Hi, our panel service crews keep waiting a week for cut-outs, legend plates and gaskets that they could make on site. I want us to build our own desktop CNC router that carries an ordinary hand-held rotary tool, about 20 a year. The crews already own the tool: 0.7 kg, 48 mm round body, 3/4-12 threaded nose, 130 W on its own 230 V cord. Expect up to 20 N sideways at the nose. The work is thin plastic, plywood and soft aluminium, always flat, and someone stands beside the machine for the whole job.

It should cut an area of at least 240 x 280 mm over its own frame, with 60 mm of height adjustment that can be set to about 0.3 mm. Some jobs are door panels 300 mm wide and 600 mm long, and these have to lie on it too. Cut-outs should be right within 0.3 mm, and moves should reach 30 mm/s. It gets 550 x 750 mm of bench with everything moving, and 300 mm of height without the tool. One person carries it in from the van, so keep it under 7 kg without tool and bed. The crews screw down their own bed board. The axes get 36 W at 24 V from the adapters we stock. It's used indoors, in plenty of dust. One emergency stop must kill the cutting tool as well as the motion.

Parts and materials should stay near 450 euros a machine. We're a small prototype workshop: there's no money for moulds or dies, and one technician puts these together with hand tools. Worn parts should be replaceable from ordinary catalogues.

# The design

## What 20 N at the nose asks for

The cutting force is small, but it acts far from the guides. The tool hangs 90 mm ahead of the gantry's beams, and its nose comes down 25.5 mm below the lower X rail. With the rails 60 mm apart, 20 N fore or aft puts 20 x 85.5 / 60 = 28.5 N on the lower rail and 8.5 N the other way on the upper. Stiffness therefore decides the sizes.

The harshest load comes from the machine itself. A motor that stalls against an end stop pushes about 135 N through its screw.

## Keeping a 600 mm panel still

| Choice | Taken | Alternative, and why it loses |
|---|---|---|
| What moves lengthwise | the gantry | a moving table: a 600 mm panel shifted by 280 mm sweeps 880 mm, and the bench gives 750 |
| Gantry drive | a screw and motor on each side | one side screw: 20 N at the far end of X, 350 mm away, twists the gantry with 7 N m |
| X guides | profile rails on two aluminium beams | two free 8 mm rods: 28.5 N bends the lower one by 0.62 mm over 353 mm |
| Screw lead, X and Y | 8 mm | 2 mm: 30 mm/s would need 900 rpm instead of 225 |
| Height | a hand knob | a motor: one more motor, driver and moving lead for a depth that the operator can set |

The frame has two 20 x 40 x 500 side members, joined by four 20 x 20 x 400 members. The gantry towers stand 353 mm apart, so a 300 mm panel passes between them and can run out at the rear, over the controller.

## Two beams with the screw between them

The 20 x 20 beams lie 60 mm apart, centre to centre. The X screw runs midway between them, in line with neither rail but balanced between both. With about 7,000 mm4 for the profile, the lower beam bends by 28.5 x 353³ / (48 x 70,000 x 7,000) = 0.05 mm. Carried down to the nose, both beams together give about 0.08 mm.

A 9 mm rail is no wider than the mouth of the profile's slot. A 12 x 1 mm stainless strip bridges the mouth under each X rail and bears on 1.5 mm a side. Y has 12 mm rails, which need no strip.

## Force at the screws

At a 1.5 A crest a NEMA 17 motor gives about 0.2 N m at 250 rpm. With 65% efficiency, one screw pushes 2π x 0.2 x 0.65 / 0.008 = 102 N. X needs 20 N plus friction. On Y the nearer screw takes at most 20 x 350 / 420 = 17 N.

Each Y screw is held lengthwise in one 608 bearing, near its motor, between two lock collars. It floats in the front bearing, so errors of length don't load it. Aluminium caps keep the bearings in their seats. The end stops reach back to the block, tower or bearing cap behind them, so a stall presses on something solid and doesn't drag a stop along its slot.

Each side of Y has its own home switch and driver, so homing squares the gantry.

An open screw carries dust into its nut. A felt ring 2 mm thick therefore wipes the screw at both ends of each X and Y nut. The nut's flange and screw heads fill 5.9 mm of their seat, so a 6 mm seat would leave the felt 0.1 mm. The seats are 8 mm deep.

## Height by hand

The tool holder slides on two 8 mm rods with 45 mm ball bushes. A 2 mm lead and eight flutes on the knob give 0.25 mm a flute. Even so fine a lead only just locks itself, so an O-ring drags on the screw's upper collar against vibration.

A hand on the knob must not meet a moving gantry. Each job must therefore pause at every change of height. The controller must keep the X and Y motors energised through the pause, and move on only when the operator confirms that the height is set. Neither the jobs nor these settings are in the model yet.

The holder grips the tool's body in a split ring and steadies its nose in a second ring below. Five M5 screws and two dowels fix the whole Z unit to the carriage, so it comes off in one piece.

## What a run of twenty allows

A mould at 3,000 euros would add 150 euros to each machine for one piece alone. Milled aluminium brackets would weigh more than twice as much as printed ones. So the brackets are printed, and only the seats that need a fit are machined afterwards.

| Pieces | Material | Process, and what it asks |
|---|---|---|
| Frame members, beams | aluminium 6063-T6 | sawn profile; ends tapped where screws enter |
| Motor, middle and front blocks | PETG | printed; bearing seats bored |
| Uprights | PETG | printed on the back, so that layers run up the tower |
| X carriage, Z body, tool holder | PETG | printed; seats bored, dowel holes reamed |
| Knob, stops, clips, chain bracket, stop post, controller box and lid | PETG | printed with a flat face down |
| Bearing caps | aluminium 5052-H32 | laser-cut, flat |
| Rail strips | stainless steel 304 | laser-cut, flat |
| Chain tray | aluminium 6063-T6 | sawn angle, drilled |
| Controller board | FR4 | two-layer board with plug-in drivers |

Rails, screws, nuts, felt rings, bearings, bushes, motors, couplers and switches are catalogue parts.

## One stop for two supplies

The button breaks the 24 V rail that feeds all three motor drivers. The coil of a bought relay socket hangs on the same rail, and the rotary tool plugs into that socket. Mains therefore never enters the machine's own box. The button stands on a post that rests on the bench, which takes the blow.

The controller sits behind the frame. Its lid and the side toward the cutter are closed, and a fan blows filtered air over the drivers and out at the rear.

Two of the machine's own leads travel with the gantry: the X motor's and the X switch's. They run in a 300 mm chain with a 38 mm bend radius, beside the right side member. The tool's own cord hangs from above.

## Building and servicing it

1. Screw the frame together and square it, then fit the Y rails, blocks, motors and stops.
2. Build the gantry with its carriage, nuts and felt rings, lower it onto the rail blocks and screw it down. Lock the left tower to the beams last, so that the rails set the span.
3. Thread in the Y screws through collars and nuts, fit the X motor, then thread in the X screw. Tighten each coupler on its screw.
4. Build the Z unit on the bench and screw it to the carriage.
5. Fit controller, stop post, chain and leads. Set the two Y switches in their slots until the gantry homes square.

The tool comes out after two M3 screws are loosened.

## Check against the brief

| Target | Verdict |
|---|---|
| 240 x 280 mm over the frame | met: 266 x 311 mm; full Y travel is 352 mm |
| 60 mm of height, set to 0.3 mm | met: 67 mm, 0.25 mm a flute |
| 300 x 600 mm panel | met: 353 mm between towers; a long panel is turned end for end to reach both ends |
| 20 N at the nose | met by the drives: 102 N a screw; not shown for the printed parts, whose strength and give have to be worked out, warm motors included |
| Cut-outs within 0.3 mm | to be tested: the beams use 0.08 mm; printed parts and nut play add to it |
| 30 mm/s | met by calculation: 33 mm/s at 250 rpm |
| 550 x 750 x 300 mm | met: 498 x 642 x 269 mm with the holder at its front limit; rear plugs and leads need about 50 mm more |
| Under 7 kg | about 5.9 kg from catalogue weights; to be weighed |
| 36 W at 24 V for the axes | not shown: 24 V x 1.5 A on the motor rail is all 36 W, so the draw of three loaded motors has to be measured, and their current cut if it's over; logic and fan add about 4 W, and you have still to confirm a 2.5 A adapter |
| Tool and motion stop together | met by the circuit while its relay is sound; a welded contact would leave the tool running, so a second, monitored relay contact has to be put in series and the whole stop function assessed to ISO 13850 before release; the tool still runs down freely |
| Dust | partly met: the electronics are protected, the rail blocks have end seals and the X and Y lead nuts have felt wipers at both ends, whose drag has to be tested; but screws and rails are open and need brushing |
| 450 euros | not costed; printed brackets, the hand-set height and catalogue drives serve it, but a priced parts list has to show it |
| Hand-tool assembly, catalogue spares | met: screwed joints and light press fits, and standard wearing parts |

These weak spots stay open, above all the hand over the running cutter:

- The knob clears a 48 mm tool body by only 1 mm, so fingers must grip it from the sides and back. It needs a smaller diameter than 32 mm.
- The nose ring stops 52 mm above the cross members. The bed must be about 31 mm high for a long panel to clear the controller's lid, so the cutter must stick out at least 21 mm to reach the bed. The crews have yet to agree to that height.
- The operator has to lift the tool between separate cut-outs. Even with X and Y held still, that puts a hand above a running cutter, which I don't accept as it stands: guarding is missed. The nose ring must carry a clear guard round the cutter that reaches down to its tip and gives way on the work. A soft skirt would give way to a finger too, so the guard has to be stiff sideways and slide upward. Its guides, its travel and its length for each cutter have to be worked out within the 21 mm above the bed.
- The lead nuts have no preload, and their play counts against the 0.3 mm. If trial cut-outs miss it, sprung nuts must replace them.
- The driver chips may reach about 105 °C, which is an estimate to be tested against the limit in their data sheet.

The model below still lacks the cutter guard. I won't release it without one.

design.py (build123d, millimetres) builds the pieces and their assembly, and ends with product, the parts list, where each made piece names the folder of its shop programs. Its other words: bodies: what moves as one, the first standing still; joins: how the copies of a body hold; joints: a tree, each at 0 in the pose drawn; holds_by: the pair that keeps a setting, or hand, or load; stops: copies that meet at the end of a range; couples: gears, screws, belts and cables; followers: pushed along until they touch; cables: drawn only; order: each copy with the way it comes from, and how far; show: about six seconds of the product at work; carries: the load of its use; yearly: how many are made in a year; spec: the ratings, loads, sizes and flows of such a product; drives: what moves each axis; tools: tool points with their payload; unit: two parts of one bought reducer or screw. Part 1 of 3:

FILE: design.py
"""Desktop moving-gantry router for a hand-held rotary tool: V-slot frame, printed brackets, rails and lead screws."""

import math
from collections import defaultdict, namedtuple
from functools import cache

from build123d import *


# V-slot profile, 20 series
CELL = 20
HALF = CELL / 2
SLOT_MOUTH = 9
SLOT_OPEN = 6.2
SLOT_LIP = 1.8
SLOT_WIDE = 11
SLOT_KNEE = 3.5  # depth at which the slot's walls turn in
SLOT_DEEP = 6.1
PROFILE_EDGE = 0.4
CORE_D = 4.2
CORE_TAP, CORE_TAP_DEEP = 5, 14  # M5 in the ends
KEY_HOLE = 4.2  # lets a hex key reach the cross members' screws

# Frame
SIDE_L, SIDE_H = 500, 2 * CELL
CROSS_L = 400
SIDE_X = CROSS_L / 2 + HALF
END_Y = SIDE_L / 2
CROSS_Y = 75
SLOT_Z = (HALF, SIDE_H - HALF)
Y_SCREW_Z = 68.5

# Holes and fits in the prints
PLAY = 0.1  # a side, round a profile or a rail block
PRESS = 0.06  # on the diameter of a bearing or bush
LEAD_IN = 0.5
EDGE = 1
M2_HOLE = 2.2
M3_HOLE, M3_SINK = 3.4, 6.4
M3_NUT_AF, M5_NUT_AF = 5.7, 8.1
M5_HOLE, M5_SINK = 5.8, 10
SLOT_GRIP = 6.7  # plastic under the head of an M3 x 12 that goes into a slot nut
PILOT_D, PILOT_DEEP = 2.4, 11  # for 2.9 thread-forming screws

# NEMA 17 motor
MOTOR_W, MOTOR_L, MOTOR_CORNER = 42.3, 40, 4.5
MOTOR_FRONT, MOTOR_REAR = 8, 9
MOTOR_PITCH, MOTOR_THREAD_DEEP = 31, 4.5
MOTOR_PILOT, MOTOR_PILOT_H = 22, 2
SHAFT_D, SHAFT_L, SHAFT_FLAT, SHAFT_FLAT_L = 5, 24, 2, 15
SOCKET_W, SOCKET_OUT, SOCKET_T = 16, 5, 6
SOCKET_BACK = MOTOR_L - MOTOR_REAR / 2
MOTOR_HOLE, MOTOR_SINK, MOTOR_BORE = 3.2, 6, 22.4
MOTOR_HOLES = [(u * MOTOR_PITCH / 2, v * MOTOR_PITCH / 2) for v in (1, -1) for u in (-1, 1)]

# Tr8 lead screws and what sits on them
SCREW_D = 8
FAST_LEAD, FINE_LEAD = 8, 2  # for X and Y, and for Z
Y_SCREW_L, X_SCREW_L, Z_SCREW_L = 492, 362, 180
NUT_D, NUT_T, NUT_BARREL, NUT_L, NUT_NOSE = 22, 3.5, 10.2, 15, 1.5
NUT_CIRCLE, NUT_HOLE = 16, 3.5
NUT_POCKET, NUT_BORE = 22.4, 10.4
WIPER_D, WIPER_BORE, WIPER_T = NUT_POCKET + PRESS, SCREW_D + PLAY / 2, 2  # a felt ring, as its seat and the screw squeeze it
WIPER_SEAT = WIPER_T + PLAY / 2
BEARING_D, BEARING_W, BEARING_RING = 22, 7, 12.5  # 608
BALL_CIRCLE, BALL_D = 15, 4
BEARING_SEAT = BEARING_D - PRESS
BEARING_CLEAR = 19  # a shoulder's bore, on the outer ring only
COLLAR_D, COLLAR_L, COLLAR_NOSE, COLLAR_SET = 14, 8, 11.5, 5
COUPLER_D, COUPLER_L, COUPLER_HUB = 19, 25, 7
COUPLER_GAP, SCREW_GAP = 12, 26  # motor's face to the coupler and to the screw's end

# Miniature rails with long blocks
Rail = namedtuple("Rail", "length width height waist pitch first sink top gap block_w block_l steel_l along across thread")
Y_RAIL = Rail(400, 12, 8, 10, 25, 19.5, 4.5, 13, 3, 27, 45.4, 32.4, 20, 20, 3.5)
X_RAIL = Rail(315, 9, 6.5, 7.4, 20, 7.5, 3.5, 10, 2, 20, 39.9, 29.9, 16, 15, 3)
RAIL_HOLES, RAIL_HOLE, RAIL_SINK = 16, 3.5, 6  # drilled from end to end, as rails are sold
RAIL_SCREWED = (0, 2, 4, 6, 9, 11, 13, 15)  # the holes that take a screw
SEAL_T, SEAL_SCREW, SEAL_SCREW_OUT = 1, 3.4, 0.6
STRIP_W, STRIP_T, STRIP_HOLE = 12, 1, 3.2  # bridges the slot's mouth under each X rail, and bears on 1.5 a side
Y_RAIL_FROM, X_RAIL_FROM = -224.5, -165
Y_RAIL_TO, X_RAIL_TO = Y_RAIL_FROM + Y_RAIL.length, X_RAIL_FROM + X_RAIL.length

# Motor, middle and front blocks
BLOCK_W, BLOCK_WALL, BLOCK_SOCKET = 42, 10, 20
BLOCK_H = Y_SCREW_Z + BLOCK_W / 2
BLOCK_CORNER, BLOCK_HEEL = 4, 10
SOCKET_H, SOCKET_BEVEL = 58.5, 4.5
BLOCK_BORE = 16
EAR_X, EAR_HOLE_X = 30, 20
END_SINK = 5.5
SIDE_SLOT = (3, 9.5)  # centres of the slotted side fixing, from the profile's end
MIDDLE_Y, MIDDLE_HOLE_Y = 200, 5
CAP_T, CAP_RIM, CAP_DROP, CAP_HOLE = 3, 4, 6.5, 4.2  # bearing cap
CAP_REACH = MOTOR_PITCH / 2 + CAP_RIM

# Uprights and beams
GANTRY_Y = 60
UPRIGHT_L = 45
FOOT_Z, FOOT_SHOULDER, FOOT_BEVEL = 44.5, 77.5, 15
Y_BLOCK_Z = SIDE_H + Y_RAIL.top
FOOT_GRIP = 5
FOOT_POCKET = 8  # takes the nut's flange, its screw heads and a wiper
TOWER_OUT, TOWER_T = 13.5, 20  # from the rail's middle to the tower's outer face
TOWER_IN = TOWER_OUT + TOWER_T
TOWER_X = SIDE_X - TOWER_IN
TOWER_H, TOWER_CORNER = 177.5, 8
TOWER_SINK = 8
TOWER_LOCK = TOWER_OUT + TOWER_T / 2
LOWER_LOCKS = (29, 15)  # the outer one is a spare
BEAM_L, BEAM_PITCH = 390, 60
X_SCREW_Z = 127.5
BEAM_Z = (X_SCREW_Z - BEAM_PITCH / 2, X_SCREW_Z + BEAM_PITCH / 2)
KEY_W, KEY_H = 5.8, 2.5
SHOULDER_T = 1.5  # behind the X bearing

# X carriage, with y from the beams' middle
CARRIAGE_W, CARRIAGE_BACK, CARRIAGE_FRONT = 49, -13, -27.5
CARRIAGE_Z = (85, 184)
CARRIAGE_SEAT = -HALF - STRIP_T - X_RAIL.top
CARRIAGE_GRIP = 2.5  # leaves 2.5 of an M3 x 5 in the block's 3 deep thread
NOTCH_W, NOTCH_Y = 11, -18.5
LUG_W, LUG_H, LUG_BACK, LUG_BEVEL = 26, 38, 12.5, 9.5
LUG_POCKET, LUG_RECESS = 8, WIPER_SEAT
BODY_SCREWS = [(-20, 177.5), (0, 177.5), (20, 177.5), (-20, 114), (20, 114)]
BODY_NUT_SINK = 3  # their nuts lie in the channel's back, and clamp it to the carriage
DOWELS = [(-19, 124), (19, 140)]  # set the Z body upright on the carriage
DOWEL_D, DOWEL_L, DOWEL_DEEP = 4, 12, 7
DOWEL_TIGHT, DOWEL_FREE = DOWEL_D - PRESS / 2, DOWEL_D + PLAY / 2

# Z body, with y from the Z screw
Z_AHEAD = 49
BODY_W, BODY_BACK, BODY_EDGE = 62, Z_AHEAD + CARRIAGE_FRONT, 2
BODY_Z = (85, 244.5)
CHANNEL_W, CHANNEL_BACK, CHANNEL_R = 54.6, 16, 4
LEDGE_W, LEDGE_FRONT, LEDGE_H = 58, -14, 20
LEDGE_Z = (BODY_Z[0] + LEDGE_H, BODY_Z[1] - LEDGE_H)
ROD_D, ROD_L, ROD_X = 8, 155, 17
ROD_SLIT = 1
ROD_CLAMP_X = 23.2  # at 22 the screws would cut the rods
ROD_CLAMP_Z = (BODY_Z[0] + LEDGE_H / 2, BODY_Z[1] - LEDGE_H / 2)
HEAD_SINK = 3.5
CLAMP_GRIP = 25.5  # from the head of an M3 x 30 to its lock nut
KEEPER_R, KEEPER_SINK = 12.7, 2.5  # four screw heads lap 1.05 over the upper bearing's ring
ROD_NUT_Y = LEDGE_FRONT + HEAD_SINK + CLAMP_GRIP
UPPER_BEARING_Z = BODY_Z[1] - KEEPER_SINK - BEARING_W
Z_FLOOR = BODY_Z[0] + CAP_T  # a bearing cap, let into the underside, carries the lower bearing and both rods
SET_KEY_HOLE = 3
DRAG_CORD, DRAG_GROOVE = 3, 4  # a greased O-ring, squeezed by a sixth on the upper collar, keeps Z set

# Tool holder, with y from the Z screw
TOOL_Y = -41
HOLDER_W, HOLDER_BACK, HOLDER_R, HOLDER_BLEND = 53, 13, 7, 20
HOLDER_Z = (LEDGE_Z[0], 157.5)
RING_D, RING_BORE, RING_Z = 64, 48, 132  # for a 48 mm tool body
JAW_W, JAW_FRONT, JAW_SLIT = 34, -76, 3
JAW_SCREW_Y, JAW_SCREW_Z = -70.5, (138, 151.5)
JAW_NUT_X = JAW_W / 2 - HEAD_SINK - CLAMP_GRIP
BUSH_D, BUSH_L, BUSH_LIP = 15, 45, 12.5  # LM8LUU
BUSH_SEAT = BUSH_D - PRESS
HOLDER_POCKET = 6
Z_NUT_Z = HOLDER_Z[1] - HOLDER_POCKET
NOSE_D, NOSE_BORE = 40.4, 19.2  # takes the tool's 3/4-12 UN nose
NOSE_Z = (72, 78.5)
ARM_BACK, ARM_HEEL, ARM_HEEL_Z = -15, -17.5, 100
ARM_FRONT, ARM_KNEE_Z, ARM_TOE = -24.5, 116, -35.5
ARM_HOLLOW, ARM_EDGE = 42, 1.5

# Knob
KNOB_D, KNOB_H, KNOB_Z = 32, 8.5, 260.5
KNOB_TOP, KNOB_BEVEL = 26, 2.5
FLUTES, FLUTE_D = 8, 5.6
KNOB_SET_Z, KNOB_NUT_R = 3.6, 6  # set screw and its nut

# Rail stops, home switches and cable clips
STOP_T, STOP_W, STOP_H = 5.5, 18, 18
STOP_NOSE, STOP_NOSE_Z = 1.5, 14  # the Y stops reach over the rail block's seal, and meet the upright
Y_STOP_W, Y_SWITCH_Z = 30, 12  # puts the switch beside the rail block
POST_L, POST_W, POST_H = 8.5, 8, 15
TAIL_W, TAIL_H, TAIL_SCREW = 14, 2.7, 11.5
TUNNEL_X, TUNNEL_Z = 27, 4.3  # holds the X switch's cable clear of the coupler
SWITCH_SET = 1  # slots let the switch's trip point be set
TONGUE_H = 1.6
SWITCH_L, SWITCH_H, SWITCH_T, SWITCH_PITCH, SWITCH_FOOT = 12.8, 6.5, 5.8, 6.5, 1.5
PLUNGER_D, PLUNGER_X, PLUNGER_TOP, PLUNGER_PRESS = 1.6, 1.5, 5.9, 0.7  # it trips after 0.4
TERMINAL_L, TERMINAL_PITCH = 3.5, 5.08
SWITCH_BACK, X_SWITCH_Z = PLUNGER_TOP - PLUNGER_PRESS, 9.3
CLIP_L, CLIP_W, CLIP_GROOVE = 19, 8, 5.5
SIDE_CLIPS_Y, REAR_CLIPS_X = (-180, -90), (-130, -65)
MOTOR_CABLE, SWITCH_CABLE, SWITCH_CORE = 4, 2.4, 0.9
CABLE_PINCH = 0.3

# Cable chain beside the right side member, with its bend to the rear
CHAIN_W, CHAIN_H, CHAIN_ROOM, CHAIN_FLOOR = 21, 10, 16, 1.5
CHAIN_R, CHAIN_L = 38, 300  # the bend is 9.5 diameters of the motor's lead
CHAIN_X = 244.5
END_TAIL, END_SCREW, END_MOUTH, END_PIVOT = 5, 10, 15, 26  # an end link, from the screw that also holds its clip
FIXED_END_Y, MOVING_END_Y = 0, 26  # that screw on the frame, and behind the beams' middle
TRAY_W, TRAY_T, TRAY_Y = 35, 2, (-12, 188)
TRAY_SCREWS_Y = (20, 160)
TRAY_Z = SIDE_H - TRAY_W
CHAIN_Z = (TRAY_Z + TRAY_T, TRAY_Z + TRAY_T + 2 * CHAIN_R)  # under the lower and the upper run
BRACKET_Y, BRACKET_Z, BRACKET_TIP, BRACKET_GAP = (-8, 44), 60, 12, 3  # the gap lets it pass the middle block
BRACKET_SCREWS_Y = (0, 17)

# Stop button, on a post ahead of the right front block
PILLAR_W, PILLAR_H, PILLAR_WALL, PILLAR_TOP, PILLAR_FLANGE = 36, 78, 3, 4, 14
PILLAR_X, PILLAR_Y = SIDE_X + (BLOCK_W + PILLAR_W) / 2, -282
PILLAR_SCREWS_Z = (20, 42)
BUTTON_D, BUTTON_COLLAR, BUTTON_HEAD = 16, 20, 30
BUTTON_RISE, BUTTON_DEEP, BUTTON_TAB, BUTTON_TAB_PITCH, BUTTON_TRAVEL = 27, 28, 6, 8.8, 4
BUTTON_BARREL, BUTTON_CORE = 9.5, 1.8

# Controller behind the rear member, with x toward that member and y to the right from the middle of its box
BOX_W, BOX_L, BOX_H, BOX_WALL, BOX_FLOOR, BOX_R = 66, 136, 46, 2.4, 1.6, 3.5
BOX_X, BOX_Y = 60, END_Y + BOX_W / 2
TAB_Y, TAB_R, TAB_T = (-48, 48), 6, 7  # two tabs lie on the member, for upright screws
LID_T = 2.4
LID_SCREWS = [(u * (BOX_W / 2 - BOX_R), v * (BOX_L / 2 - BOX_R)) for u in (-1, 1) for v in (-1, 1)]
BOARD_W, BOARD_L, BOARD_T, BOARD_CORNER = 60, 100, 1.6, 2
BOARD_Z, BOARD_HOLE = 9.6, 3.2
BOARD_HOLES = [(-25, -36), (25, -36), (-25, 45), (25, 45)]
DRIVER_X, DRIVER_Y = (-18, 0, 18), 2  # right Y, left Y and X
MOTOR_PLUG_Y, REAR_PLUG_Y, FRONT_PLUG_Y = 17, 45, -44
STOP_PLUG_X, HOME_PLUG_X, RELAY_PLUG_X, FAN_PLUG_X = -14, (-5, 5, 14), -14, 10  # home switches: X, left Y and right Y
PLUG_Z = BOARD_Z + BOARD_T + 7
STOP_PLUG_PITCH, STOP_PLUG_H = 3.96, 16.5  # JST VH, mated
USB_Y, JACK_Y = -18.5, 27.5
WINDOW_W, WINDOW_H, WINDOW_Z = 13, 16, BOARD_Z + 7
VENT_W, VENT_L, VENT_PITCH, VENTS, VENT_Y = 3, 32, 5, 5, 47.5  # in the wall that faces away from the cutter
ENTRY_W, ENTRY_SILL = 48, 34
ENTRIES = {"right motor": (-20, MOTOR_CABLE), "stop": (STOP_PLUG_X, MOTOR_CABLE), "x switch": (HOME_PLUG_X[0], SWITCH_CABLE), "left motor": (DRIVER_X[1], MOTOR_CABLE),
           "left switch": (HOME_PLUG_X[1], SWITCH_CABLE), "right switch": (HOME_PLUG_X[2], SWITCH_CABLE), "x motor": (20, MOTOR_CABLE)}
FAN_W, FAN_T, FAN_PITCH, FAN_BORE, FAN_HUB, FAN_Z = 40, 10, 32, 37.4, 21, 23.5  # 40 mm fan
FAN_BLADES, FAN_ARMS, FAN_ARM, FAN_LEAD = 7, 3, 2, 1.2
FAN_HOLES = [(u * FAN_PITCH / 2, v * FAN_PITCH / 2) for u in (-1, 1) for v in (-1, 1)]
FILTER_T, FOAM_T, GRILLE_BAR, GRILLE_PITCH = 4.5, 3, 1.5, 7

# Relay socket for the rotary tool's cord, on the bench behind the frame
RELAY_L, RELAY_W, RELAY_H, RELAY_R = 100, 44, 46, 4
RELAY_AT = (-100, 292)
OUTLET_X, OUTLET_D, OUTLET_DEEP, OUTLET_PITCH, OUTLET_PIN = 22, 39, 17.5, 19, 5.5  # CEE 7/3
INLET_X, INLET_W, INLET_H, INLET_DEEP = -26, 24, 16.5, 17  # IEC C14

# Fasteners
CAP_HEADS = {2: (3.8, 1.5), 3: (5.5, 2.5), 5: (8.5, 4)}  # head's diameter, key
PAN_HEADS = {2.9: (5.5, 2.4), 3.9: (7.4, 3.1)}  # head's diameter, height
HEX_NUTS = {2: (4, 1.6), 3: (5.5, 2.4), 5: (8, 2.5)}  # across flats, height; the M5 is a thin nut
LOCK_NUT_H, LOCK_NUT_CROWN = 4, 5.2
HAMMER_L, HAMMER_W, HAMMER_T, HAMMER_NECK = 10, 5.8, 3.1, 1.3

Y_STOP_AT = (Y_RAIL_FROM + STOP_NOSE, Y_RAIL_TO - STOP_NOSE)
Y_RANGE = (Y_STOP_AT[0] + UPRIGHT_L / 2 - GANTRY_Y, Y_STOP_AT[1] - UPRIGHT_L / 2 - GANTRY_Y)
X_RANGE = (X_RAIL_FROM + CARRIAGE_W / 2, X_RAIL_TO - CARRIAGE_W / 2)
Z_RANGE = (0, LEDGE_Z[1] - HOLDER_Z[1])

# Each end stop reaches back to something solid, so that a stalling motor only presses it
Y_STOP_L = MIDDLE_Y - BLOCK_WALL - Y_STOP_AT[1] - 2 * PLAY
X_STOP_AT = (X_RANGE[0] - LUG_W / 2, X_RANGE[1] + LUG_W / 2)
X_STOP_L = (TOWER_X - CAP_T + X_STOP_AT[0] - 2 * PLAY, TOWER_X - X_STOP_AT[1] - 2 * PLAY)

RIGHT, LEFT, REAR, FRONT, UP, DOWN = (1, 0, 0), (-1, 0, 0), (0, 1, 0), (0, -1, 0), (0, 0, 1), (0, 0, -1)
ABOVE, BELOW = (Align.CENTER, Align.CENTER, Align.MIN), (Align.CENTER, Align.CENTER, Align.MAX)
BOTH = (-1, 1)


def aim(at, out, along=None):
    """A place whose z points out of a face, with its x along a given way."""
    return Plane(origin=at, x_dir=along, z_dir=out).location


def about(width, middle=0):
    return middle - width / 2, middle + width / 2


def slab(xs, ys, zs, mode=Mode.ADD):
    """A box between two values on each axis."""
    with Locations(tuple(sum(span) / 2 for span in (xs, ys, zs))):
        Box(*(abs(b - a) for a, b in (xs, ys, zs)), mode=mode)


def sink(d, depth, lead=0):
    """A flat-bottomed hole below each current place, with its lead-in."""
    Cylinder(d / 2, depth, align=BELOW, mode=Mode.SUBTRACT)
    if lead:
        Cone(d / 2, d / 2 + lead, lead, align=BELOW, mode=Mode.SUBTRACT)


def slot_screw_hole(wall):
    """Counterbored hole through a wall that lies on a profile."""
    sink(M3_HOLE, wall)
    sink(M3_SINK, wall - SLOT_GRIP)


def nut_trap(depth, flats=M3_NUT_AF):
    """Hexagonal pocket for a nut below each current place."""
    for turn in (0, 60, 120):
        Box(flats * math.tan(math.radians(30)), flats, depth, rotation=(0, 0, turn), align=BELOW, mode=Mode.SUBTRACT)


def lead_nut_seat(depth, through, screws, first):
    """Flange pocket, barrel bore and screw pilots for a Tr8 nut."""
    sink(NUT_POCKET, depth, LEAD_IN)
    sink(NUT_BORE, through)
    with Locations((0, 0, -depth)):
        sink(NUT_BORE, LEAD_IN, LEAD_IN / 2)
        with PolarLocations(NUT_CIRCLE / 2, screws, first):
            sink(PILOT_D, PILOT_DEEP)


def mirrored(piece):
    with BuildPart() as other:
        add(piece)
        mirror(about=Plane.YZ, mode=Mode.REPLACE)
    return other.part


# ---------------------------------------------------------------- profiles

def profile_outline(cells):
    """Corner points of a 20 x 20 or 20 x 40 section, anticlockwise."""
    bevel = (SLOT_MOUTH - SLOT_OPEN) / 2
    floor = SLOT_WIDE / 2 - (SLOT_DEEP - SLOT_KNEE)
    flank = [(SLOT_MOUTH / 2, 0), (SLOT_OPEN / 2, bevel), (SLOT_OPEN / 2, SLOT_LIP), (SLOT_WIDE / 2, SLOT_LIP), (SLOT_WIDE / 2, SLOT_KNEE), (floor, SLOT_DEEP)]
    slot = [(-s, d) for s, d in flank] + flank[::-1]
    high = cells * HALF
    side = [(HALF, PROFILE_EDGE - high), *((HALF - d, z + s) for z in profile_cores(cells) for s, d in slot), (HALF, high - PROFILE_EDGE)]
    top = [(HALF - PROFILE_EDGE, high), *((-s, high - d) for s, d in slot), (PROFILE_EDGE - HALF, high)]
    return side + top + [(-u, -v) for u, v in side + top]


def profile_cores(cells):
    return [CELL * (k - (cells - 1) / 2) for k in range(cells)]


def profile_void():
    """The hollow between the two cores of the 20 x 40 section."""
    floor = SLOT_WIDE / 2 - (SLOT_DEEP - SLOT_KNEE)
    neck = HALF - SLOT_WIDE / 2 - SLOT_LIP
    quarter = [(HALF - SLOT_LIP, neck), (floor + SLOT_DEEP - neck, neck), (floor, SLOT_DEEP)]
    upper = quarter + [(-u, v) for u, v in quarter[::-1]]
    return upper + [(-u, -v) for u, v in upper]


def profile(length, cells, tapped=False):
    with BuildPart() as bar:
        with BuildSketch(Plane.YZ):
            Polygon(*profile_outline(cells), align=None)
            with Locations(*[(0, z) for z in profile_cores(cells)]):
                Circle(CORE_D / 2, mode=Mode.SUBTRACT)
            if cells > 1:
                Polygon(*profile_void(), align=None, mode=Mode.SUBTRACT)
        extrude(amount=length / 2, both=True)
        if tapped:
            with Locations(*[aim((s * length / 2, 0, z), (s, 0, 0)) for s in BOTH for z in profile_cores(cells)]):
                sink(CORE_TAP, CORE_TAP_DEEP)
    return bar.part


@cache
def make_side_member():
    with BuildPart() as side:
        add(profile(SIDE_L, 2, tapped=True))
        with Locations(*[aim((s * CROSS_Y, HALF, -HALF), REAR) for s in BOTH]):
            sink(KEY_HOLE, CELL)
    return side.part


@cache
def make_cross_member():
    return profile(CROSS_L, 1, tapped=True)


@cache
def make_end_member():
    return profile(CROSS_L, 1)


@cache
def make_beam():
    return profile(BEAM_L, 1)


def rail_screws(rail):
    return [rail.first + k * rail.pitch for k in RAIL_SCREWED]


@cache
def make_rail_strip():
    """A flat seat for an X rail, which is no wider than the slot's mouth."""
    with BuildPart() as strip:
        with BuildSketch():
            Rectangle(X_RAIL.length, STRIP_W, align=(Align.MIN, Align.CENTER))
            with Locations(*[(x, 0) for x in rail_screws(X_RAIL)]):
                Circle(STRIP_HOLE / 2, mode=Mode.SUBTRACT)
        extrude(amount=STRIP_T)
    return strip.part


# ---------------------------------------------------------------- blocks of the Y axis

def block_blank(gusset=False, heels=(-1,)):
    """Plate with the motor pattern in front of y = 0, and a saddle over the side member behind it."""
    half = BLOCK_W / 2
    rise = Y_SCREW_Z - SOCKET_H
    root = [(rise, SOCKET_H), (0, Y_SCREW_Z)] if gusset else [(0, SOCKET_H)]
    with BuildPart() as block:
        with BuildSketch(Plane.YZ):
            Polygon((-BLOCK_WALL, 0), (BLOCK_SOCKET, 0), (BLOCK_SOCKET, SOCKET_H - SOCKET_BEVEL), (BLOCK_SOCKET - SOCKET_BEVEL, SOCKET_H), *root, (0, BLOCK_H), (-BLOCK_WALL, BLOCK_H), align=None)
        extrude(amount=half, both=True)
        chamfer(block.edges().filter_by(Axis.Y).group_by(Axis.Z)[-1], BLOCK_CORNER)
        rim = [e for e in block.edges() if e.center().Y > -EDGE and e.center().Z > 0 and (abs(e.center().X) > half - BLOCK_CORNER or e.center().Z > BLOCK_H - EDGE)]
        chamfer([e for e in rim if gusset or e.center().Y > EDGE], EDGE)
        with BuildSketch(Plane.XZ):
            for s in heels:
                Polygon((s * half, 0), (s * half, BLOCK_HEEL), (s * (half - BLOCK_HEEL), 0), align=None)
        extrude(amount=BLOCK_SOCKET, both=True, mode=Mode.SUBTRACT)
        slab(about(CELL + 2 * PLAY), (0, BLOCK_SOCKET), (0, SIDE_H), Mode.SUBTRACT)
        with BuildSketch(Plane.XZ.offset(-BLOCK_SOCKET)):  # lead-in for the profile
            with Locations((0, SIDE_H / 2 - LEAD_IN)):
                Rectangle(CELL + 2 * (PLAY + LEAD_IN), SIDE_H + 4 * LEAD_IN)
        extrude(amount=LEAD_IN, taper=45, mode=Mode.SUBTRACT)
        with Locations(*[aim((u, 0, Y_SCREW_Z + v), REAR) for u, v in MOTOR_HOLES]):
            sink(MOTOR_HOLE, BLOCK_WALL)
        with Locations(*[aim((u, BLOCK_SOCKET, Y_SCREW_Z + v), REAR) for u, v in MOTOR_HOLES if v < 0]):
            sink(MOTOR_SINK, BLOCK_SOCKET)
    return block.part


def corner_block(gusset=False):
    """Closes the side member's end; its ear, at +x, is screwed to the end member."""
    half = BLOCK_W / 2
    with BuildPart() as block:
        add(block_blank(gusset))
        with BuildSketch(Plane.XZ):
            Polygon((half - EDGE, 0), (EAR_X, 0), (EAR_X, SIDE_H - (EAR_X - half)), (half, SIDE_H), (half - EDGE, SIDE_H), align=None)
        extrude(amount=BLOCK_WALL)
        slab((0, half), (0, BLOCK_SOCKET), (0, CELL + PLAY), Mode.SUBTRACT)
        with Locations(*[aim((0, -BLOCK_WALL, z), FRONT) for z in SLOT_Z]):
            sink(M5_HOLE, BLOCK_WALL)
        with Locations(aim((0, -BLOCK_WALL, SLOT_Z[1]), FRONT)):
            sink(M5_SINK, END_SINK)
        with Locations(aim((EAR_HOLE_X, -BLOCK_WALL, HALF), FRONT)):
            slot_screw_hole(BLOCK_WALL)
        for width, depth in ((M3_HOLE, half - HALF), (M3_SINK, half - HALF - SLOT_GRIP)):
            with BuildSketch(*[Plane((s * half, sum(SIDE_SLOT) / 2, SLOT_Z[1]), REAR, (s, 0, 0)) for s in BOTH]):
                SlotCenterToCenter(SIDE_SLOT[1] - SIDE_SLOT[0], width)
            extrude(amount=-depth, mode=Mode.SUBTRACT)
    return block.part


def block_bearing_seat():
    """Seat for a 608 behind a lip, reached along a groove in the saddle."""
    with Locations(aim((0, BLOCK_SOCKET, Y_SCREW_Z), REAR)):
        sink(BEARING_D + 2 * LEAD_IN, BLOCK_SOCKET)
    with Locations(aim((0, 0, Y_SCREW_Z), REAR)):
        sink(BEARING_SEAT, BEARING_W, LEAD_IN)
        sink(BLOCK_BORE, BLOCK_WALL)


@cache
def make_left_front_block():
    with BuildPart() as block:
        add(corner_block())
        block_bearing_seat()
    return block.part


@cache
def make_right_front_block():
    with BuildPart() as block:
        add(mirrored(make_left_front_block()))
        with Locations(*[aim((BLOCK_W / 2, -BLOCK_WALL / 2, z), RIGHT) for z in PILLAR_SCREWS_Z]):  # for the stop button's post
            sink(PILOT_D, PILOT_DEEP)
    return block.part


@cache
def make_right_motor_block():
    with BuildPart() as block:
        add(corner_block(gusset=True))
        with Locations(aim((0, -BLOCK_WALL, Y_SCREW_Z), FRONT)):  # the motor's pilot, and a scoop for the coupler
            sink(MOTOR_BORE, BLOCK_WALL + BLOCK_SOCKET, LEAD_IN)
    return block.part


@cache
def make_left_motor_block():
    return mirrored(make_right_motor_block())


@cache
def make_middle_block():
    with BuildPart() as block:
        add(block_blank(heels=BOTH))
        slab(about(CELL + 2 * PLAY), (-BLOCK_WALL, 0), (0, SIDE_H), Mode.SUBTRACT)
        block_bearing_seat()
        with Locations(*[aim((s * BLOCK_W / 2, MIDDLE_HOLE_Y, z), (s, 0, 0)) for s in BOTH for z in SLOT_Z]):
            slot_screw_hole(BLOCK_W / 2 - HALF)
    return block.part


@cache
def make_bearing_cap():
    """Aluminium horseshoe that keeps a bearing in its seat against the screw's thrust."""
    with BuildPart() as cap:
        with BuildSketch():
            with Locations((0, (CAP_REACH - CAP_DROP) / 2)):
                RectangleRounded(2 * CAP_REACH, CAP_REACH + CAP_DROP, CAP_RIM)
            Circle(BEARING_CLEAR / 2, mode=Mode.SUBTRACT)
            with Locations(*MOTOR_HOLES[:2]):
                Circle(CAP_HOLE / 2, mode=Mode.SUBTRACT)
        extrude(amount=CAP_T)
    return cap.part


# ---------------------------------------------------------------- gantry

def upright():
    """Foot on the rail block, and a tower toward +x with sockets for both beams."""
    outer, face = -BLOCK_W / 2, UPRIGHT_L / 2
    socket = CELL + 2 * PLAY
    with BuildPart() as post:
        with BuildSketch(Plane.XZ):
            Polygon((outer, FOOT_Z), (TOWER_IN - FOOT_BEVEL, FOOT_Z), (TOWER_IN, FOOT_Z + FOOT_BEVEL), (TOWER_IN, TOWER_H), (TOWER_OUT, TOWER_H), (TOWER_OUT, FOOT_SHOULDER + TOWER_OUT - outer), (outer, FOOT_SHOULDER), align=None)
        extrude(amount=face, both=True)
        chamfer(post.edges().filter_by(Axis.X).group_by(Axis.Z)[-1], TOWER_CORNER)
        chamfer([e for e in post.edges() - post.edges().filter_by(Axis.X) if abs(e.center().Y) > EDGE or e.center().Z > TOWER_H - EDGE], EDGE)
        slab(about(Y_RAIL.block_w + 2 * PLAY), (-face, face), (FOOT_Z, Y_BLOCK_Z), Mode.SUBTRACT)
        with BuildSketch(Plane.XZ):  # lead-in for the rail block
            with Locations((0, FOOT_Z)):
                Trapezoid(Y_RAIL.block_w + 2 * (PLAY + LEAD_IN), LEAD_IN, 45, align=(Align.CENTER, Align.MIN))
        extrude(amount=face, both=True, mode=Mode.SUBTRACT)
        slab((outer, TOWER_OUT), about(MOTOR_W + 2 * PLAY), about(MOTOR_W + 2 * PLAY, X_SCREW_Z), Mode.SUBTRACT)
        for z, inward in zip(BEAM_Z, (1, -1)):  # the locking screws draw each beam to its socket's front and top
            slab((outer, TOWER_IN), about(socket, PLAY), about(socket, z - PLAY), Mode.SUBTRACT)
            slab((TOWER_OUT, TOWER_IN), about(KEY_W), (z + inward * (HALF - KEY_H), z + inward * (HALF + EDGE)))
            with BuildSketch(Plane((TOWER_IN, PLAY, z - PLAY), REAR, RIGHT)):
                Rectangle(socket + 2 * LEAD_IN, socket + 2 * LEAD_IN)
            extrude(amount=-LEAD_IN, taper=45, mode=Mode.SUBTRACT)
        with Locations(aim((TOWER_LOCK, 0, TOWER_H), UP)):
            slot_screw_hole(TOWER_H - BEAM_Z[1] - HALF)
        with Locations(aim((TOWER_LOCK, -face, BEAM_Z[1]), FRONT), *[aim((x, -face, BEAM_Z[0]), FRONT) for x in LOWER_LOCKS]):
            slot_screw_hole(face - HALF)
        with Locations(*[aim((TOWER_IN, u, X_SCREW_Z + v), RIGHT) for u, v in MOTOR_HOLES]):
            sink(MOTOR_HOLE, TOWER_T)
            sink(MOTOR_SINK, TOWER_SINK)
        with Locations((0, 0, Y_BLOCK_Z + FOOT_GRIP)), GridLocations(Y_RAIL.across, Y_RAIL.along, 2, 2):
            sink(M3_HOLE, FOOT_GRIP)
            Cylinder(MOTOR_SINK / 2, X_SCREW_Z - Y_BLOCK_Z, align=ABOVE, mode=Mode.SUBTRACT)
        with Locations(aim((0, -face, Y_SCREW_Z), FRONT, UP)):
            lead_nut_seat(FOOT_POCKET, UPRIGHT_L, 2, 0)
        with Locations(aim((0, face, Y_SCREW_Z), REAR)):  # for the rear wiper
            sink(NUT_POCKET, WIPER_SEAT, LEAD_IN)
    return post.part


@cache
def make_left_upright():
    with BuildPart() as post:
        add(upright())
        with Locations(aim((TOWER_IN, 0, X_SCREW_Z), RIGHT)):
            sink(BEARING_SEAT, BEARING_W, LEAD_IN)
            sink(BEARING_CLEAR, TOWER_T)
        with Locations(aim((TOWER_OUT, 0, X_SCREW_Z), LEFT)):
            sink(MOTOR_BORE, TOWER_T - BEARING_W - SHOULDER_T)
    return post.part


@cache
def make_right_upright():
    with BuildPart() as post:
        add(upright())
        with Locations(aim((TOWER_IN, 0, X_SCREW_Z), RIGHT), aim((TOWER_OUT, 0, X_SCREW_Z), LEFT)):
            sink(MOTOR_BORE, TOWER_T, LEAD_IN)
        with Locations(*[aim((-BLOCK_W / 2, y, Y_SCREW_Z), LEFT) for y in BRACKET_SCREWS_Y]):  # for the chain's bracket
            sink(PILOT_D, PILOT_DEEP)
        mirror(about=Plane.YZ, mode=Mode.REPLACE)
    return post.part


@cache
def make_x_carriage():
    with BuildPart() as carriage:
        slab(about(CARRIAGE_W), (CARRIAGE_FRONT, CARRIAGE_BACK), CARRIAGE_Z)
        chamfer(carriage.edges().filter_by(Axis.Y), EDGE)
        with BuildSketch(Plane.YZ) as lug:
            with Locations(((CARRIAGE_BACK + LUG_BACK) / 2, X_SCREW_Z)):
                Rectangle(LUG_BACK - CARRIAGE_BACK, LUG_H)
            chamfer(lug.vertices().group_by(Axis.X)[-1], LUG_BEVEL)
        extrude(amount=LUG_W / 2, both=True)
        for z in BEAM_Z:
            slab(about(X_RAIL.block_l + 4 * PLAY), (CARRIAGE_SEAT, CARRIAGE_BACK), about(X_RAIL.block_w + 4 * PLAY, z), Mode.SUBTRACT)
            slab(about(CARRIAGE_W), (NOTCH_Y, CARRIAGE_BACK), about(NOTCH_W, z), Mode.SUBTRACT)
            with Locations(aim((0, CARRIAGE_FRONT, z), FRONT, RIGHT)), GridLocations(X_RAIL.along, X_RAIL.across, 2, 2):
                sink(M3_HOLE, CARRIAGE_SEAT - CARRIAGE_FRONT)
                sink(M3_SINK, CARRIAGE_SEAT - CARRIAGE_FRONT - CARRIAGE_GRIP)
        with Locations(*[aim((x, CARRIAGE_BACK, z), REAR) for x, z in BODY_SCREWS]):
            sink(M5_HOLE, CARRIAGE_BACK - CARRIAGE_FRONT)
        with Locations(*[aim((x, CARRIAGE_FRONT, z), FRONT) for x, z in DOWELS]):
            sink(DOWEL_TIGHT, DOWEL_DEEP, LEAD_IN)
            sink(PILOT_D, CARRIAGE_BACK - CARRIAGE_FRONT)
        with Locations(aim((-LUG_W / 2, 0, X_SCREW_Z), LEFT, UP)):
            lead_nut_seat(LUG_POCKET, LUG_W, 4, 45)
        with Locations(aim((LUG_W / 2, 0, X_SCREW_Z), RIGHT)):
            sink(NUT_POCKET, LUG_RECESS)
    return carriage.part


# ---------------------------------------------------------------- Z axis

@cache
def make_z_body():
    low, high = BODY_Z
    with BuildPart() as body:
        slab(about(BODY_W), (ROD_SLIT / 2, BODY_BACK), BODY_Z)
        chamfer(body.edges().filter_by(Axis.Z).group_by(Axis.Y)[-1] + body.edges().group_by(Axis.Z)[-1].sort_by(Axis.Y)[1:], BODY_EDGE)
        chamfer(body.edges().filter_by(Axis.Z).group_by(Axis.Y)[0], EDGE)
        with BuildSketch(Plane.XY.offset(LEDGE_Z[0])) as channel:
            Rectangle(CHANNEL_W, 2 * CHANNEL_BACK)
            fillet(channel.vertices(), CHANNEL_R)
        extrude(amount=LEDGE_Z[1] - LEDGE_Z[0], mode=Mode.SUBTRACT)
        with BuildSketch(Plane.XY.offset(low), Plane.XY.offset(LEDGE_Z[1])) as ledge:
            with Locations((0, (LEDGE_FRONT + ROD_SLIT / 2) / 2)):
                Rectangle(LEDGE_W, ROD_SLIT / 2 - LEDGE_FRONT)
            chamfer(ledge.vertices().group_by(Axis.Y)[0], BODY_EDGE)
        extrude(amount=LEDGE_H)
        with Locations(*[(s * ROD_X, 0, high) for s in BOTH]):
            sink(ROD_D, high - low, LEAD_IN)
        with Locations(*[(s * ROD_X, 0, LEDGE_Z[0]) for s in BOTH]):
            sink(ROD_D, LEAD_IN, LEAD_IN)
        for s in BOTH:  # slit jaws in both ledges clamp the rods
            slab((s * ROD_X, s * BODY_W / 2), about(ROD_SLIT), BODY_Z, Mode.SUBTRACT)
        with Locations(*[aim((s * ROD_CLAMP_X, LEDGE_FRONT, z), FRONT) for s in BOTH for z in ROD_CLAMP_Z]):
            sink(MOTOR_HOLE, BODY_BACK - LEDGE_FRONT)
            sink(M3_SINK, HEAD_SINK)
        with Locations(*[aim((s * ROD_CLAMP_X, BODY_BACK, z), REAR, UP) for s in BOTH for z in ROD_CLAMP_Z]):
            nut_trap(BODY_BACK - ROD_NUT_Y)
        with Locations((0, 0, high)):
            sink(BEARING_SEAT, high - UPPER_BEARING_Z, LEAD_IN)
            sink(BEARING_CLEAR, high - UPPER_BEARING_Z + DRAG_GROOVE)
            sink(COLLAR_D + EDGE, LEDGE_H)
            with PolarLocations(KEEPER_R, 4, 45):
                sink(M3_SINK, KEEPER_SINK)
                sink(MOTOR_HOLE, high - UPPER_BEARING_Z)  # open to the seat: the thread bites only below it, where the wall is thick
                Box(MOTOR_HOLE, MOTOR_HOLE, high - UPPER_BEARING_Z, align=(Align.MAX, Align.CENTER, Align.MAX), mode=Mode.SUBTRACT)
                sink(PILOT_D, LEDGE_H - EDGE)
        slab(about(2 * CAP_REACH + 4 * PLAY), (-CAP_DROP - 2 * PLAY, BODY_BACK), (low, Z_FLOOR), Mode.SUBTRACT)
        with Locations(aim((0, 0, low), DOWN)):
            sink(BEARING_D + 2 * LEAD_IN, CAP_T)
        with Locations(aim((0, 0, Z_FLOOR), DOWN, LEFT)):  # the lower bearing is pressed in from below
            sink(BEARING_SEAT, BEARING_W, LEAD_IN)
            sink(BEARING_CLEAR, LEDGE_Z[0] - Z_FLOOR)
            with Locations(*MOTOR_HOLES[:2]):
                sink(MOTOR_HOLE, PILOT_DEEP + EDGE)
        with Locations(*[aim((0, BODY_BACK, z), REAR) for z in (UPPER_BEARING_Z - COLLAR_SET, Z_FLOOR + BEARING_W + COLLAR_SET)]):
            sink(SET_KEY_HOLE, BODY_BACK)
        with Locations(*[aim((x, BODY_BACK, z), REAR) for x, z in BODY_SCREWS]):
            sink(M5_HOLE, BODY_BACK - CHANNEL_BACK)
        with Locations(*[aim((x, CHANNEL_BACK - EDGE, z), FRONT, UP) for x, z in BODY_SCREWS]):
            nut_trap(EDGE + BODY_NUT_SINK, M5_NUT_AF)
        with Locations(*[aim((x, BODY_BACK, z), REAR) for x, z in DOWELS]):
            sink(DOWEL_FREE, BODY_BACK - CHANNEL_BACK, LEAD_IN)
    return body.part


def nose_arm():
    """Gusseted arm from the clamp ring down to the nose ring."""
    half, radius, back = HOLDER_W / 2, NOSE_D / 2, ARM_BACK - TOOL_Y
    angle = math.atan2(back, half) - math.acos(radius / math.hypot(half, back))
    x, y = radius * math.cos(angle), TOOL_Y + radius * math.sin(angle)
    tip = TOOL_Y - NOSE_D
    with BuildPart() as arm:
        with BuildSketch(Plane.XY.offset(NOSE_Z[0])):
            with BuildLine():
                Polyline((x, y), (half, ARM_BACK), (-half, ARM_BACK), (-x, y))
                ThreePointArc((-x, y), (0, TOOL_Y - radius), (x, y))
            make_face()
        extrude(amount=RING_Z - NOSE_Z[0])
        with BuildSketch(Plane.YZ):
            Polygon((tip, NOSE_Z[0]), (ARM_HEEL, NOSE_Z[0]), (ARM_BACK, ARM_HEEL_Z), (ARM_BACK, RING_Z), (ARM_FRONT, RING_Z), (ARM_FRONT, ARM_KNEE_Z), (ARM_TOE, NOSE_Z[1]), (tip, NOSE_Z[1]), align=None)
        extrude(amount=half, both=True, mode=Mode.INTERSECT)
        chamfer([e for e in arm.edges() - arm.edges().filter_by(Axis.X) if e.center().Y < ARM_FRONT + EDGE and NOSE_Z[1] - EDGE < e.center().Z < RING_Z - EDGE], ARM_EDGE)
        with Locations((0, TOOL_Y, NOSE_Z[1])):
            Cone(ARM_HOLLOW / 2, RING_BORE / 2, RING_Z - NOSE_Z[1], align=ABOVE, mode=Mode.SUBTRACT)
        with Locations(aim((0, TOOL_Y, NOSE_Z[0]), DOWN)):
            sink(NOSE_BORE, NOSE_Z[1] - NOSE_Z[0], EDGE)
    return arm.part


@cache
def make_tool_holder():
    low, high = HOLDER_Z
    with BuildPart() as holder:
        with BuildSketch(Plane.XY.offset(RING_Z)) as plan:
            with Locations((0, (HOLDER_BACK + TOOL_Y) / 2)):
                Rectangle(HOLDER_W, HOLDER_BACK - TOOL_Y)
            fillet(plan.vertices().group_by(Axis.Y)[-1], HOLDER_R)
            with Locations((0, TOOL_Y)):
                Circle(RING_D / 2)
            fillet([v for v in plan.vertices() if TOOL_Y + EDGE < v.Y < 0], HOLDER_BLEND)
            with Locations((0, (JAW_FRONT + TOOL_Y) / 2)):
                Rectangle(JAW_W, TOOL_Y - JAW_FRONT)
        extrude(amount=high - RING_Z)
        chamfer(holder.edges().group_by(Axis.Z)[-1] + holder.edges().filter_by(Axis.Z).group_by(Axis.Y)[0], EDGE)
        with BuildSketch(Plane.XY.offset(low)) as housing:
            with Locations((0, (HOLDER_BACK + ARM_BACK) / 2)):
                Rectangle(HOLDER_W, HOLDER_BACK - ARM_BACK)
            fillet(housing.vertices().group_by(Axis.Y)[-1], HOLDER_R)
        extrude(amount=RING_Z - low)
        with Locations((0, TOOL_Y, high)):
            sink(RING_BORE, high - RING_Z, EDGE)
        add(nose_arm())
        slab(about(JAW_SLIT), (JAW_FRONT, TOOL_Y), (RING_Z, high), Mode.SUBTRACT)
        with Locations(*[aim((JAW_W / 2, JAW_SCREW_Y, z), RIGHT) for z in JAW_SCREW_Z]):
            sink(M3_HOLE, JAW_W)
            with Locations((0, 0, RING_D / 4)):
                sink(M3_SINK, RING_D / 4 + HEAD_SINK)
        with Locations(*[aim((-RING_D / 2, JAW_SCREW_Y, z), LEFT, UP) for z in JAW_SCREW_Z]):
            nut_trap(RING_D / 2 + JAW_NUT_X)
        with Locations(*[(s * ROD_X, 0, high) for s in BOTH]):
            sink(BUSH_SEAT, HOLDER_POCKET + BUSH_L, LEAD_IN / 2)
            sink(BUSH_LIP, high - low)
        with Locations((0, 0, high)):
            lead_nut_seat(HOLDER_POCKET, high - low, 4, 45)
    return holder.part


@cache
def make_knob():
    with BuildPart() as knob:
        with BuildSketch(Plane.XZ):
            Polygon((0, 0), (KNOB_D / 2, 0), (KNOB_D / 2, KNOB_H - KNOB_BEVEL), (KNOB_TOP / 2, KNOB_H), (0, KNOB_H), align=None)
        revolve(axis=Axis.Z)
        with Locations((0, 0, KNOB_H)), PolarLocations(KNOB_D / 2, FLUTES):
            sink(FLUTE_D, KNOB_H)
        with Locations(aim((0, 0, 0), DOWN)):
            sink(SCREW_D + PLAY, KNOB_H, LEAD_IN)
        with Locations(aim((0, KNOB_D / 2, KNOB_SET_Z), REAR)):
            sink(M3_HOLE, KNOB_D / 2)
        slab(about(M3_NUT_AF), (KNOB_NUT_R - 2 * PLAY, KNOB_NUT_R + HEX_NUTS[3][1]), (0, KNOB_SET_Z + HEAD_SINK), Mode.SUBTRACT)
    return knob.part


# ---------------------------------------------------------------- small prints and the controller

@cache
def make_rail_stop():
    """Fills the gap between a Y rail and the front block; the upright meets its nose at x = 0."""
    back = STOP_NOSE + STOP_T
    with BuildPart() as stop:
        slab((0, back), about(STOP_W), (0, STOP_H))
        chamfer(stop.edges().filter_by(Axis.X).group_by(Axis.Z)[-1], EDGE)
        slab((0, STOP_NOSE), about(STOP_W), (0, STOP_NOSE_Z), Mode.SUBTRACT)
        slab((0, back), about(M3_SINK), (SLOT_GRIP, STOP_H), Mode.SUBTRACT)
        with Locations((back - STOP_T / 2, 0, SLOT_GRIP)):
            sink(M3_HOLE, SLOT_GRIP)
    return stop.part


def switch_slots(width, height):
    with BuildSketch(Plane.XZ) as slots:
        with Locations(*[(SWITCH_BACK, z) for z in about(SWITCH_PITCH, height)]):
            SlotCenterToCenter(SWITCH_SET, M2_HOLE)
    extrude(slots.sketch, amount=width / 2, both=True, mode=Mode.SUBTRACT)


@cache
def make_y_end_stop():
    """Two cheeks that reach back to the middle block; the upright meets their noses at x = 0, and a home switch fits on either."""
    heel = STOP_NOSE + 2 * PLAY
    with BuildPart() as stop:
        slab((0, Y_STOP_L), about(Y_STOP_W), (0, STOP_H))
        chamfer(stop.edges().filter_by(Axis.X).group_by(Axis.Z)[-1], LEAD_IN)
        slab((0, heel), about(Y_STOP_W), (0, STOP_NOSE_Z), Mode.SUBTRACT)
        slab((0, Y_STOP_L), about(Y_STOP_W - 2 * POST_W), (TAIL_H, STOP_H), Mode.SUBTRACT)
        slab((POST_L - EDGE, Y_STOP_L), about(Y_STOP_W - 2 * POST_W), (0, SLOT_GRIP))
        slab((heel, POST_L - EDGE), about(KEY_W), (-TONGUE_H, 0))
        with Locations((TAIL_SCREW, 0, SLOT_GRIP)):
            sink(M3_HOLE, SLOT_GRIP)
        switch_slots(Y_STOP_W, Y_SWITCH_Z)
    return stop.part


def end_stop(length):
    """A post with its face at x = 0 and a strut behind it."""
    with BuildPart() as stop:
        slab((0, POST_L), about(POST_W), (0, POST_H))
        slab((0, length), about(POST_W), (0, SLOT_GRIP))
        slab((0, length), about(TAIL_W), (0, TAIL_H))
        slab((0, POST_L - EDGE), about(KEY_W), (-TONGUE_H, 0))
        with Locations((TAIL_SCREW, 0, SLOT_GRIP)):
            sink(M3_HOLE, SLOT_GRIP)
    return stop.part


@cache
def make_x_end_stop():
    return end_stop(X_STOP_L[0])

@cache
def make_x_home_stop():
    with BuildPart() as stop:
        add(end_stop(X_STOP_L[1]))
        switch_slots(POST_W, X_SWITCH_Z)
        with Locations(aim((TUNNEL_X, POST_W / 2, TUNNEL_Z), REAR)):
            sink(SWITCH_CABLE + 2 * PLAY, POST_W)
    return stop.part


@cache
def make_cable_clip():
    with BuildPart() as clip:
        slab(about(CLIP_W), about(CLIP_L), (0, SLOT_GRIP))
        chamfer(clip.edges().filter_by(Axis.X).group_by(Axis.Z)[-1], EDGE)
        for y, d in ((-CLIP_GROOVE, MOTOR_CABLE), (CLIP_GROOVE, SWITCH_CABLE)):
            with BuildSketch(Plane.YZ):
                with Locations((y, 0)):
                    SlotOverall(2 * (d - CABLE_PINCH), d, rotation=90)
            extrude(amount=CLIP_W / 2, both=True, mode=Mode.SUBTRACT)
        with Locations((0, 0, SLOT_GRIP)):
            sink(M3_HOLE, SLOT_GRIP)
    return clip.part


@cache
def make_chain_tray():
    """Aluminium angle, with its corner on the y axis: the chain lies on it, and the fixed leads run under it."""
    with BuildPart() as tray:
        slab((0, TRAY_W), TRAY_Y, (0, TRAY_T))
        slab((0, TRAY_T), TRAY_Y, (0, TRAY_W))
        with Locations(*[aim((TRAY_T, y, SLOT_Z[1] - TRAY_Z), RIGHT) for y in TRAY_SCREWS_Y]):
            sink(M3_HOLE, TRAY_T)
        with Locations(*[(CHAIN_X - SIDE_X - HALF, FIXED_END_Y + y, TRAY_T) for y in (0, END_SCREW)]):
            sink(M3_HOLE, TRAY_T)
    return tray.part


@cache
def make_chain_bracket():
    """Carries the chain's moving end; x = 0 is the right upright's outer face."""
    (front, rear), top, outer = BRACKET_Y, CHAIN_Z[1], BRACKET_GAP + CHAIN_W
    knee = UPRIGHT_L / 2 - EDGE
    with BuildPart() as bracket:
        with BuildSketch(Plane.YZ.offset(BRACKET_GAP)):
            Polygon((front, BRACKET_Z), (knee, BRACKET_Z), (rear, top - BRACKET_TIP), (rear, top), (front, top), align=None)
        extrude(amount=CHAIN_W)
        chamfer(bracket.edges().filter_by(Axis.X).group_by(Axis.Z)[-1], EDGE)
        slab((0, BRACKET_GAP), (front, knee), (BRACKET_Z, FOOT_SHOULDER))
        with Locations(*[aim((outer, y, Y_SCREW_Z), RIGHT) for y in BRACKET_SCREWS_Y]):
            slot_screw_hole(outer)
        with Locations(*[(outer - CHAIN_W / 2, MOVING_END_Y + y, top) for y in (0, END_SCREW)]):
            sink(PILOT_D, PILOT_DEEP - EDGE)
    return bracket.part


@cache
def make_stop_post():
    """Stands on the bench, which takes the blow on the button; its flange, at +y, is screwed to the front block."""
    half, room = PILLAR_W / 2, PILLAR_W - 2 * PILLAR_WALL
    with BuildPart() as post:
        slab(about(PILLAR_W), about(PILLAR_W), (0, PILLAR_H))
        chamfer(post.edges().filter_by(Axis.Z).sort_by_distance((-half, half, PILLAR_H / 2))[1:], PILLAR_WALL / 2)
        slab((-half, PILLAR_WALL - half), (half, half + PILLAR_FLANGE), (0, PILLAR_H))
        slab(about(room), about(room), (0, PILLAR_H - PILLAR_TOP), Mode.SUBTRACT)
        with Locations((0, 0, PILLAR_H)):
            sink(BUTTON_D + 2 * PLAY, PILLAR_TOP, LEAD_IN)
        with Locations(*[aim((PILLAR_WALL - half, -END_Y - BLOCK_WALL / 2 - PILLAR_Y, z), RIGHT) for z in PILLAR_SCREWS_Z]):
            sink(M3_HOLE, PILLAR_WALL)
        with BuildSketch(Plane.XZ.offset(-half)):  # grips the button's lead
            SlotOverall(2 * (MOTOR_CABLE + CABLE_PINCH), MOTOR_CABLE - CABLE_PINCH, rotation=90)
        extrude(amount=PILLAR_WALL, mode=Mode.SUBTRACT)
    return post.part


@cache
def make_controller_box():
    """The fan blows in through the end at -y, over the drivers and out at the rear; the top and the side toward the bed are shut."""
    side, end = BOX_W / 2, BOX_L / 2
    with BuildPart() as box:
        with BuildSketch():
            RectangleRounded(BOX_W, BOX_L, BOX_R)
        extrude(amount=BOX_H)
        with BuildSketch(Plane.XY.offset(CELL)):
            with Locations(*[(side + HALF / 2, y) for y in TAB_Y]):
                SlotCenterToCenter(HALF, 2 * TAB_R)
        extrude(amount=TAB_T)
        with Locations(*[(side + HALF, y, CELL + TAB_T) for y in TAB_Y]):
            sink(M3_HOLE, TAB_T)
        with BuildSketch(Plane.XY.offset(BOX_FLOOR)):
            Rectangle(BOX_W - 2 * BOX_WALL, BOX_L - 2 * BOX_WALL)
            with Locations(*LID_SCREWS):
                Circle(BOX_R, mode=Mode.SUBTRACT)
        extrude(amount=BOX_H, mode=Mode.SUBTRACT)
        with Locations(*[(x, y, BOX_H) for x, y in LID_SCREWS]):
            sink(PILOT_D, PILOT_DEEP + EDGE)
        with Locations(*[(x, y, BOARD_Z) for x, y in BOARD_HOLES]):
            Cylinder(BOX_R, BOARD_Z - BOX_FLOOR, align=BELOW)
            sink(PILOT_D, BOARD_Z - EDGE)
        with Locations(aim((0, -end, FAN_Z), FRONT, UP)):
            sink(FAN_BORE, BOX_WALL)
            with Locations(*FAN_HOLES):
                sink(M3_HOLE, BOX_WALL)
        with BuildSketch(Plane.YZ.offset(-side)):
            with Locations((USB_Y, WINDOW_Z), (JACK_Y, WINDOW_Z)):
                RectangleRounded(WINDOW_W, WINDOW_H, BOX_R)
            with Locations((VENT_Y, FAN_Z)), GridLocations(VENT_PITCH, 0, VENTS, 1):
                SlotOverall(VENT_L, VENT_W, rotation=90)
            with Locations((FRONT_PLUG_Y, BOX_H)):  # the relay's lead
                SlotOverall(2 * (SWITCH_CABLE - CABLE_PINCH), SWITCH_CABLE, rotation=90)
        extrude(amount=BOX_WALL, mode=Mode.SUBTRACT)
        slab(about(ENTRY_W), (end - BOX_WALL, end), (ENTRY_SILL, BOX_H), Mode.SUBTRACT)
        with BuildSketch(Plane.XZ.offset(-end)):
            for x, d in ENTRIES.values():
                with Locations((x, ENTRY_SILL)):
                    SlotOverall(2 * (d - CABLE_PINCH), d, rotation=90)
        extrude(amount=BOX_WALL, mode=Mode.SUBTRACT)
    return box.part


@cache
def make_controller_lid():
    with BuildPart() as lid:
        with BuildSketch():
            RectangleRounded(BOX_W, BOX_L, BOX_R)
            with Locations(*LID_SCREWS):
                Circle(M3_HOLE / 2, mode=Mode.SUBTRACT)
        extrude(amount=LID_T)
        slab(about(ENTRY_W - 4 * PLAY), (BOX_L / 2 - 2 * BOX_WALL, BOX_L / 2), (ENTRY_SILL - BOX_H, 0))  # shuts the box's notch, and grips the leads in their grooves
    return lid.part


def board_outline():
    x, y = BOARD_W / 2, BOARD_L / 2
    half = [(BOARD_CORNER - x, -y), (x - BOARD_CORNER, -y), (x, BOARD_CORNER - y), (x, y - BOARD_CORNER)]
    return half + [(-u, -v) for u, v in half]


@cache
def make_controller_board():
    with BuildPart() as board:
        with BuildSketch():
            Polygon(*board_outline(), align=None)
            with Locations(*BOARD_HOLES):
                Circle(BOARD_HOLE / 2, mode=Mode.SUBTRACT)
        extrude(amount=BOARD_T)
    return board.part


# ---------------------------------------------------------------- bought units

def rail_section(rail, play=0):
    w, n, h = rail.width / 2 + play, rail.waist / 2 + play, rail.height
    flank = [(w, -play), (w, 0.45 * h), (n, 0.58 * h), (n, 0.68 * h), (w, 0.8 * h), (w, 0.95 * h + play), (w - 0.05 * h, h + play)]
    return flank + [(-u, v) for u, v in flank[::-1]]


@cache
def make_rail(rail):
    with BuildPart() as bar:
        with BuildSketch(Plane.YZ):
            Polygon(*rail_section(rail), align=None)
        extrude(amount=rail.length)
        with Locations(*[(rail.first + k * rail.pitch, 0, rail.height) for k in range(RAIL_HOLES)]):
            CounterBoreHole(RAIL_HOLE / 2, RAIL_SINK / 2, rail.sink)
    return bar.part


def block_slice(rail, start, end, inset):
    """A length of a rail block, along x."""
    with BuildPart() as piece:
        slab((start, end), about(rail.block_w - 2 * inset), (rail.gap, rail.top - inset))
        chamfer(piece.edges().filter_by(Axis.X), LEAD_IN)
        with BuildSketch(Plane.YZ):
            Polygon(*rail_section(rail, PLAY / 2), align=None)
        extrude(amount=rail.block_l, both=True, mode=Mode.SUBTRACT)
    return piece.part


@cache
def make_rail_block(rail):
    with BuildPart() as block:
        add(block_slice(rail, *about(rail.steel_l), 0))
        with Locations((0, 0, rail.top)), GridLocations(rail.along, rail.across, 2, 2):
            sink(3, rail.thread)
    return block.part


@cache
def make_block_caps(rail):
    """The two end caps, in which the balls turn round."""
    with BuildPart() as caps:
        add(block_slice(rail, rail.steel_l / 2, rail.block_l / 2 - SEAL_T, 2 * PLAY))
        mirror(about=Plane.YZ)
    return caps.part


def seal_screw_places(rail, out=0):
    return [aim((rail.block_l / 2 + out, y, rail.top - SEAL_SCREW), RIGHT) for y in about(0.8 * rail.across)]


@cache
def make_block_seals(rail):
    with BuildPart() as seals:
        add(block_slice(rail, rail.block_l / 2 - SEAL_T, rail.block_l / 2, 3 * PLAY))
        with Locations(*seal_screw_places(rail)):
            sink(SEAL_SCREW, SEAL_T / 2)
        mirror(about=Plane.YZ)
    return seals.part


@cache
def make_seal_screws(rail):
    """The heads of the four screws that hold the seals."""
    with BuildPart() as heads:
        with Locations(*seal_screw_places(rail, SEAL_SCREW_OUT)):
            Cylinder(SEAL_SCREW / 2, SEAL_SCREW_OUT + SEAL_T / 2, align=BELOW)
            for turn in (0, 90):
                Box(SEAL_SCREW / 2, SEAL_SCREW / 8, SEAL_SCREW_OUT, rotation=(0, 0, turn), align=BELOW, mode=Mode.SUBTRACT)
        mirror(about=Plane.YZ)
    return heads.part


@cache
def make_lead_screw(length):
    with BuildPart() as screw:
        Cylinder(SCREW_D / 2, length, align=ABOVE)
        chamfer(screw.edges().filter_by(GeomType.CIRCLE), EDGE)
    return screw.part


@cache
def make_lead_nut():
    """The flange's seat lies on z = 0, with the long barrel below it."""
    with BuildPart() as nut:
        Cylinder(NUT_D / 2, NUT_T, align=ABOVE)
        with Locations((0, 0, NUT_T)), PolarLocations(NUT_CIRCLE / 2, 4):
            sink(NUT_HOLE, NUT_T)
        with Locations((0, 0, NUT_T + NUT_NOSE)):
            Cylinder(NUT_BARREL / 2, NUT_L, align=BELOW)
            sink(SCREW_D + PLAY, NUT_L)
    return nut.part


@cache
def make_felt_wiper():
    with BuildPart() as ring:
        Cylinder(WIPER_D / 2, WIPER_T, align=ABOVE)
        Hole(WIPER_BORE / 2)
    return ring.part
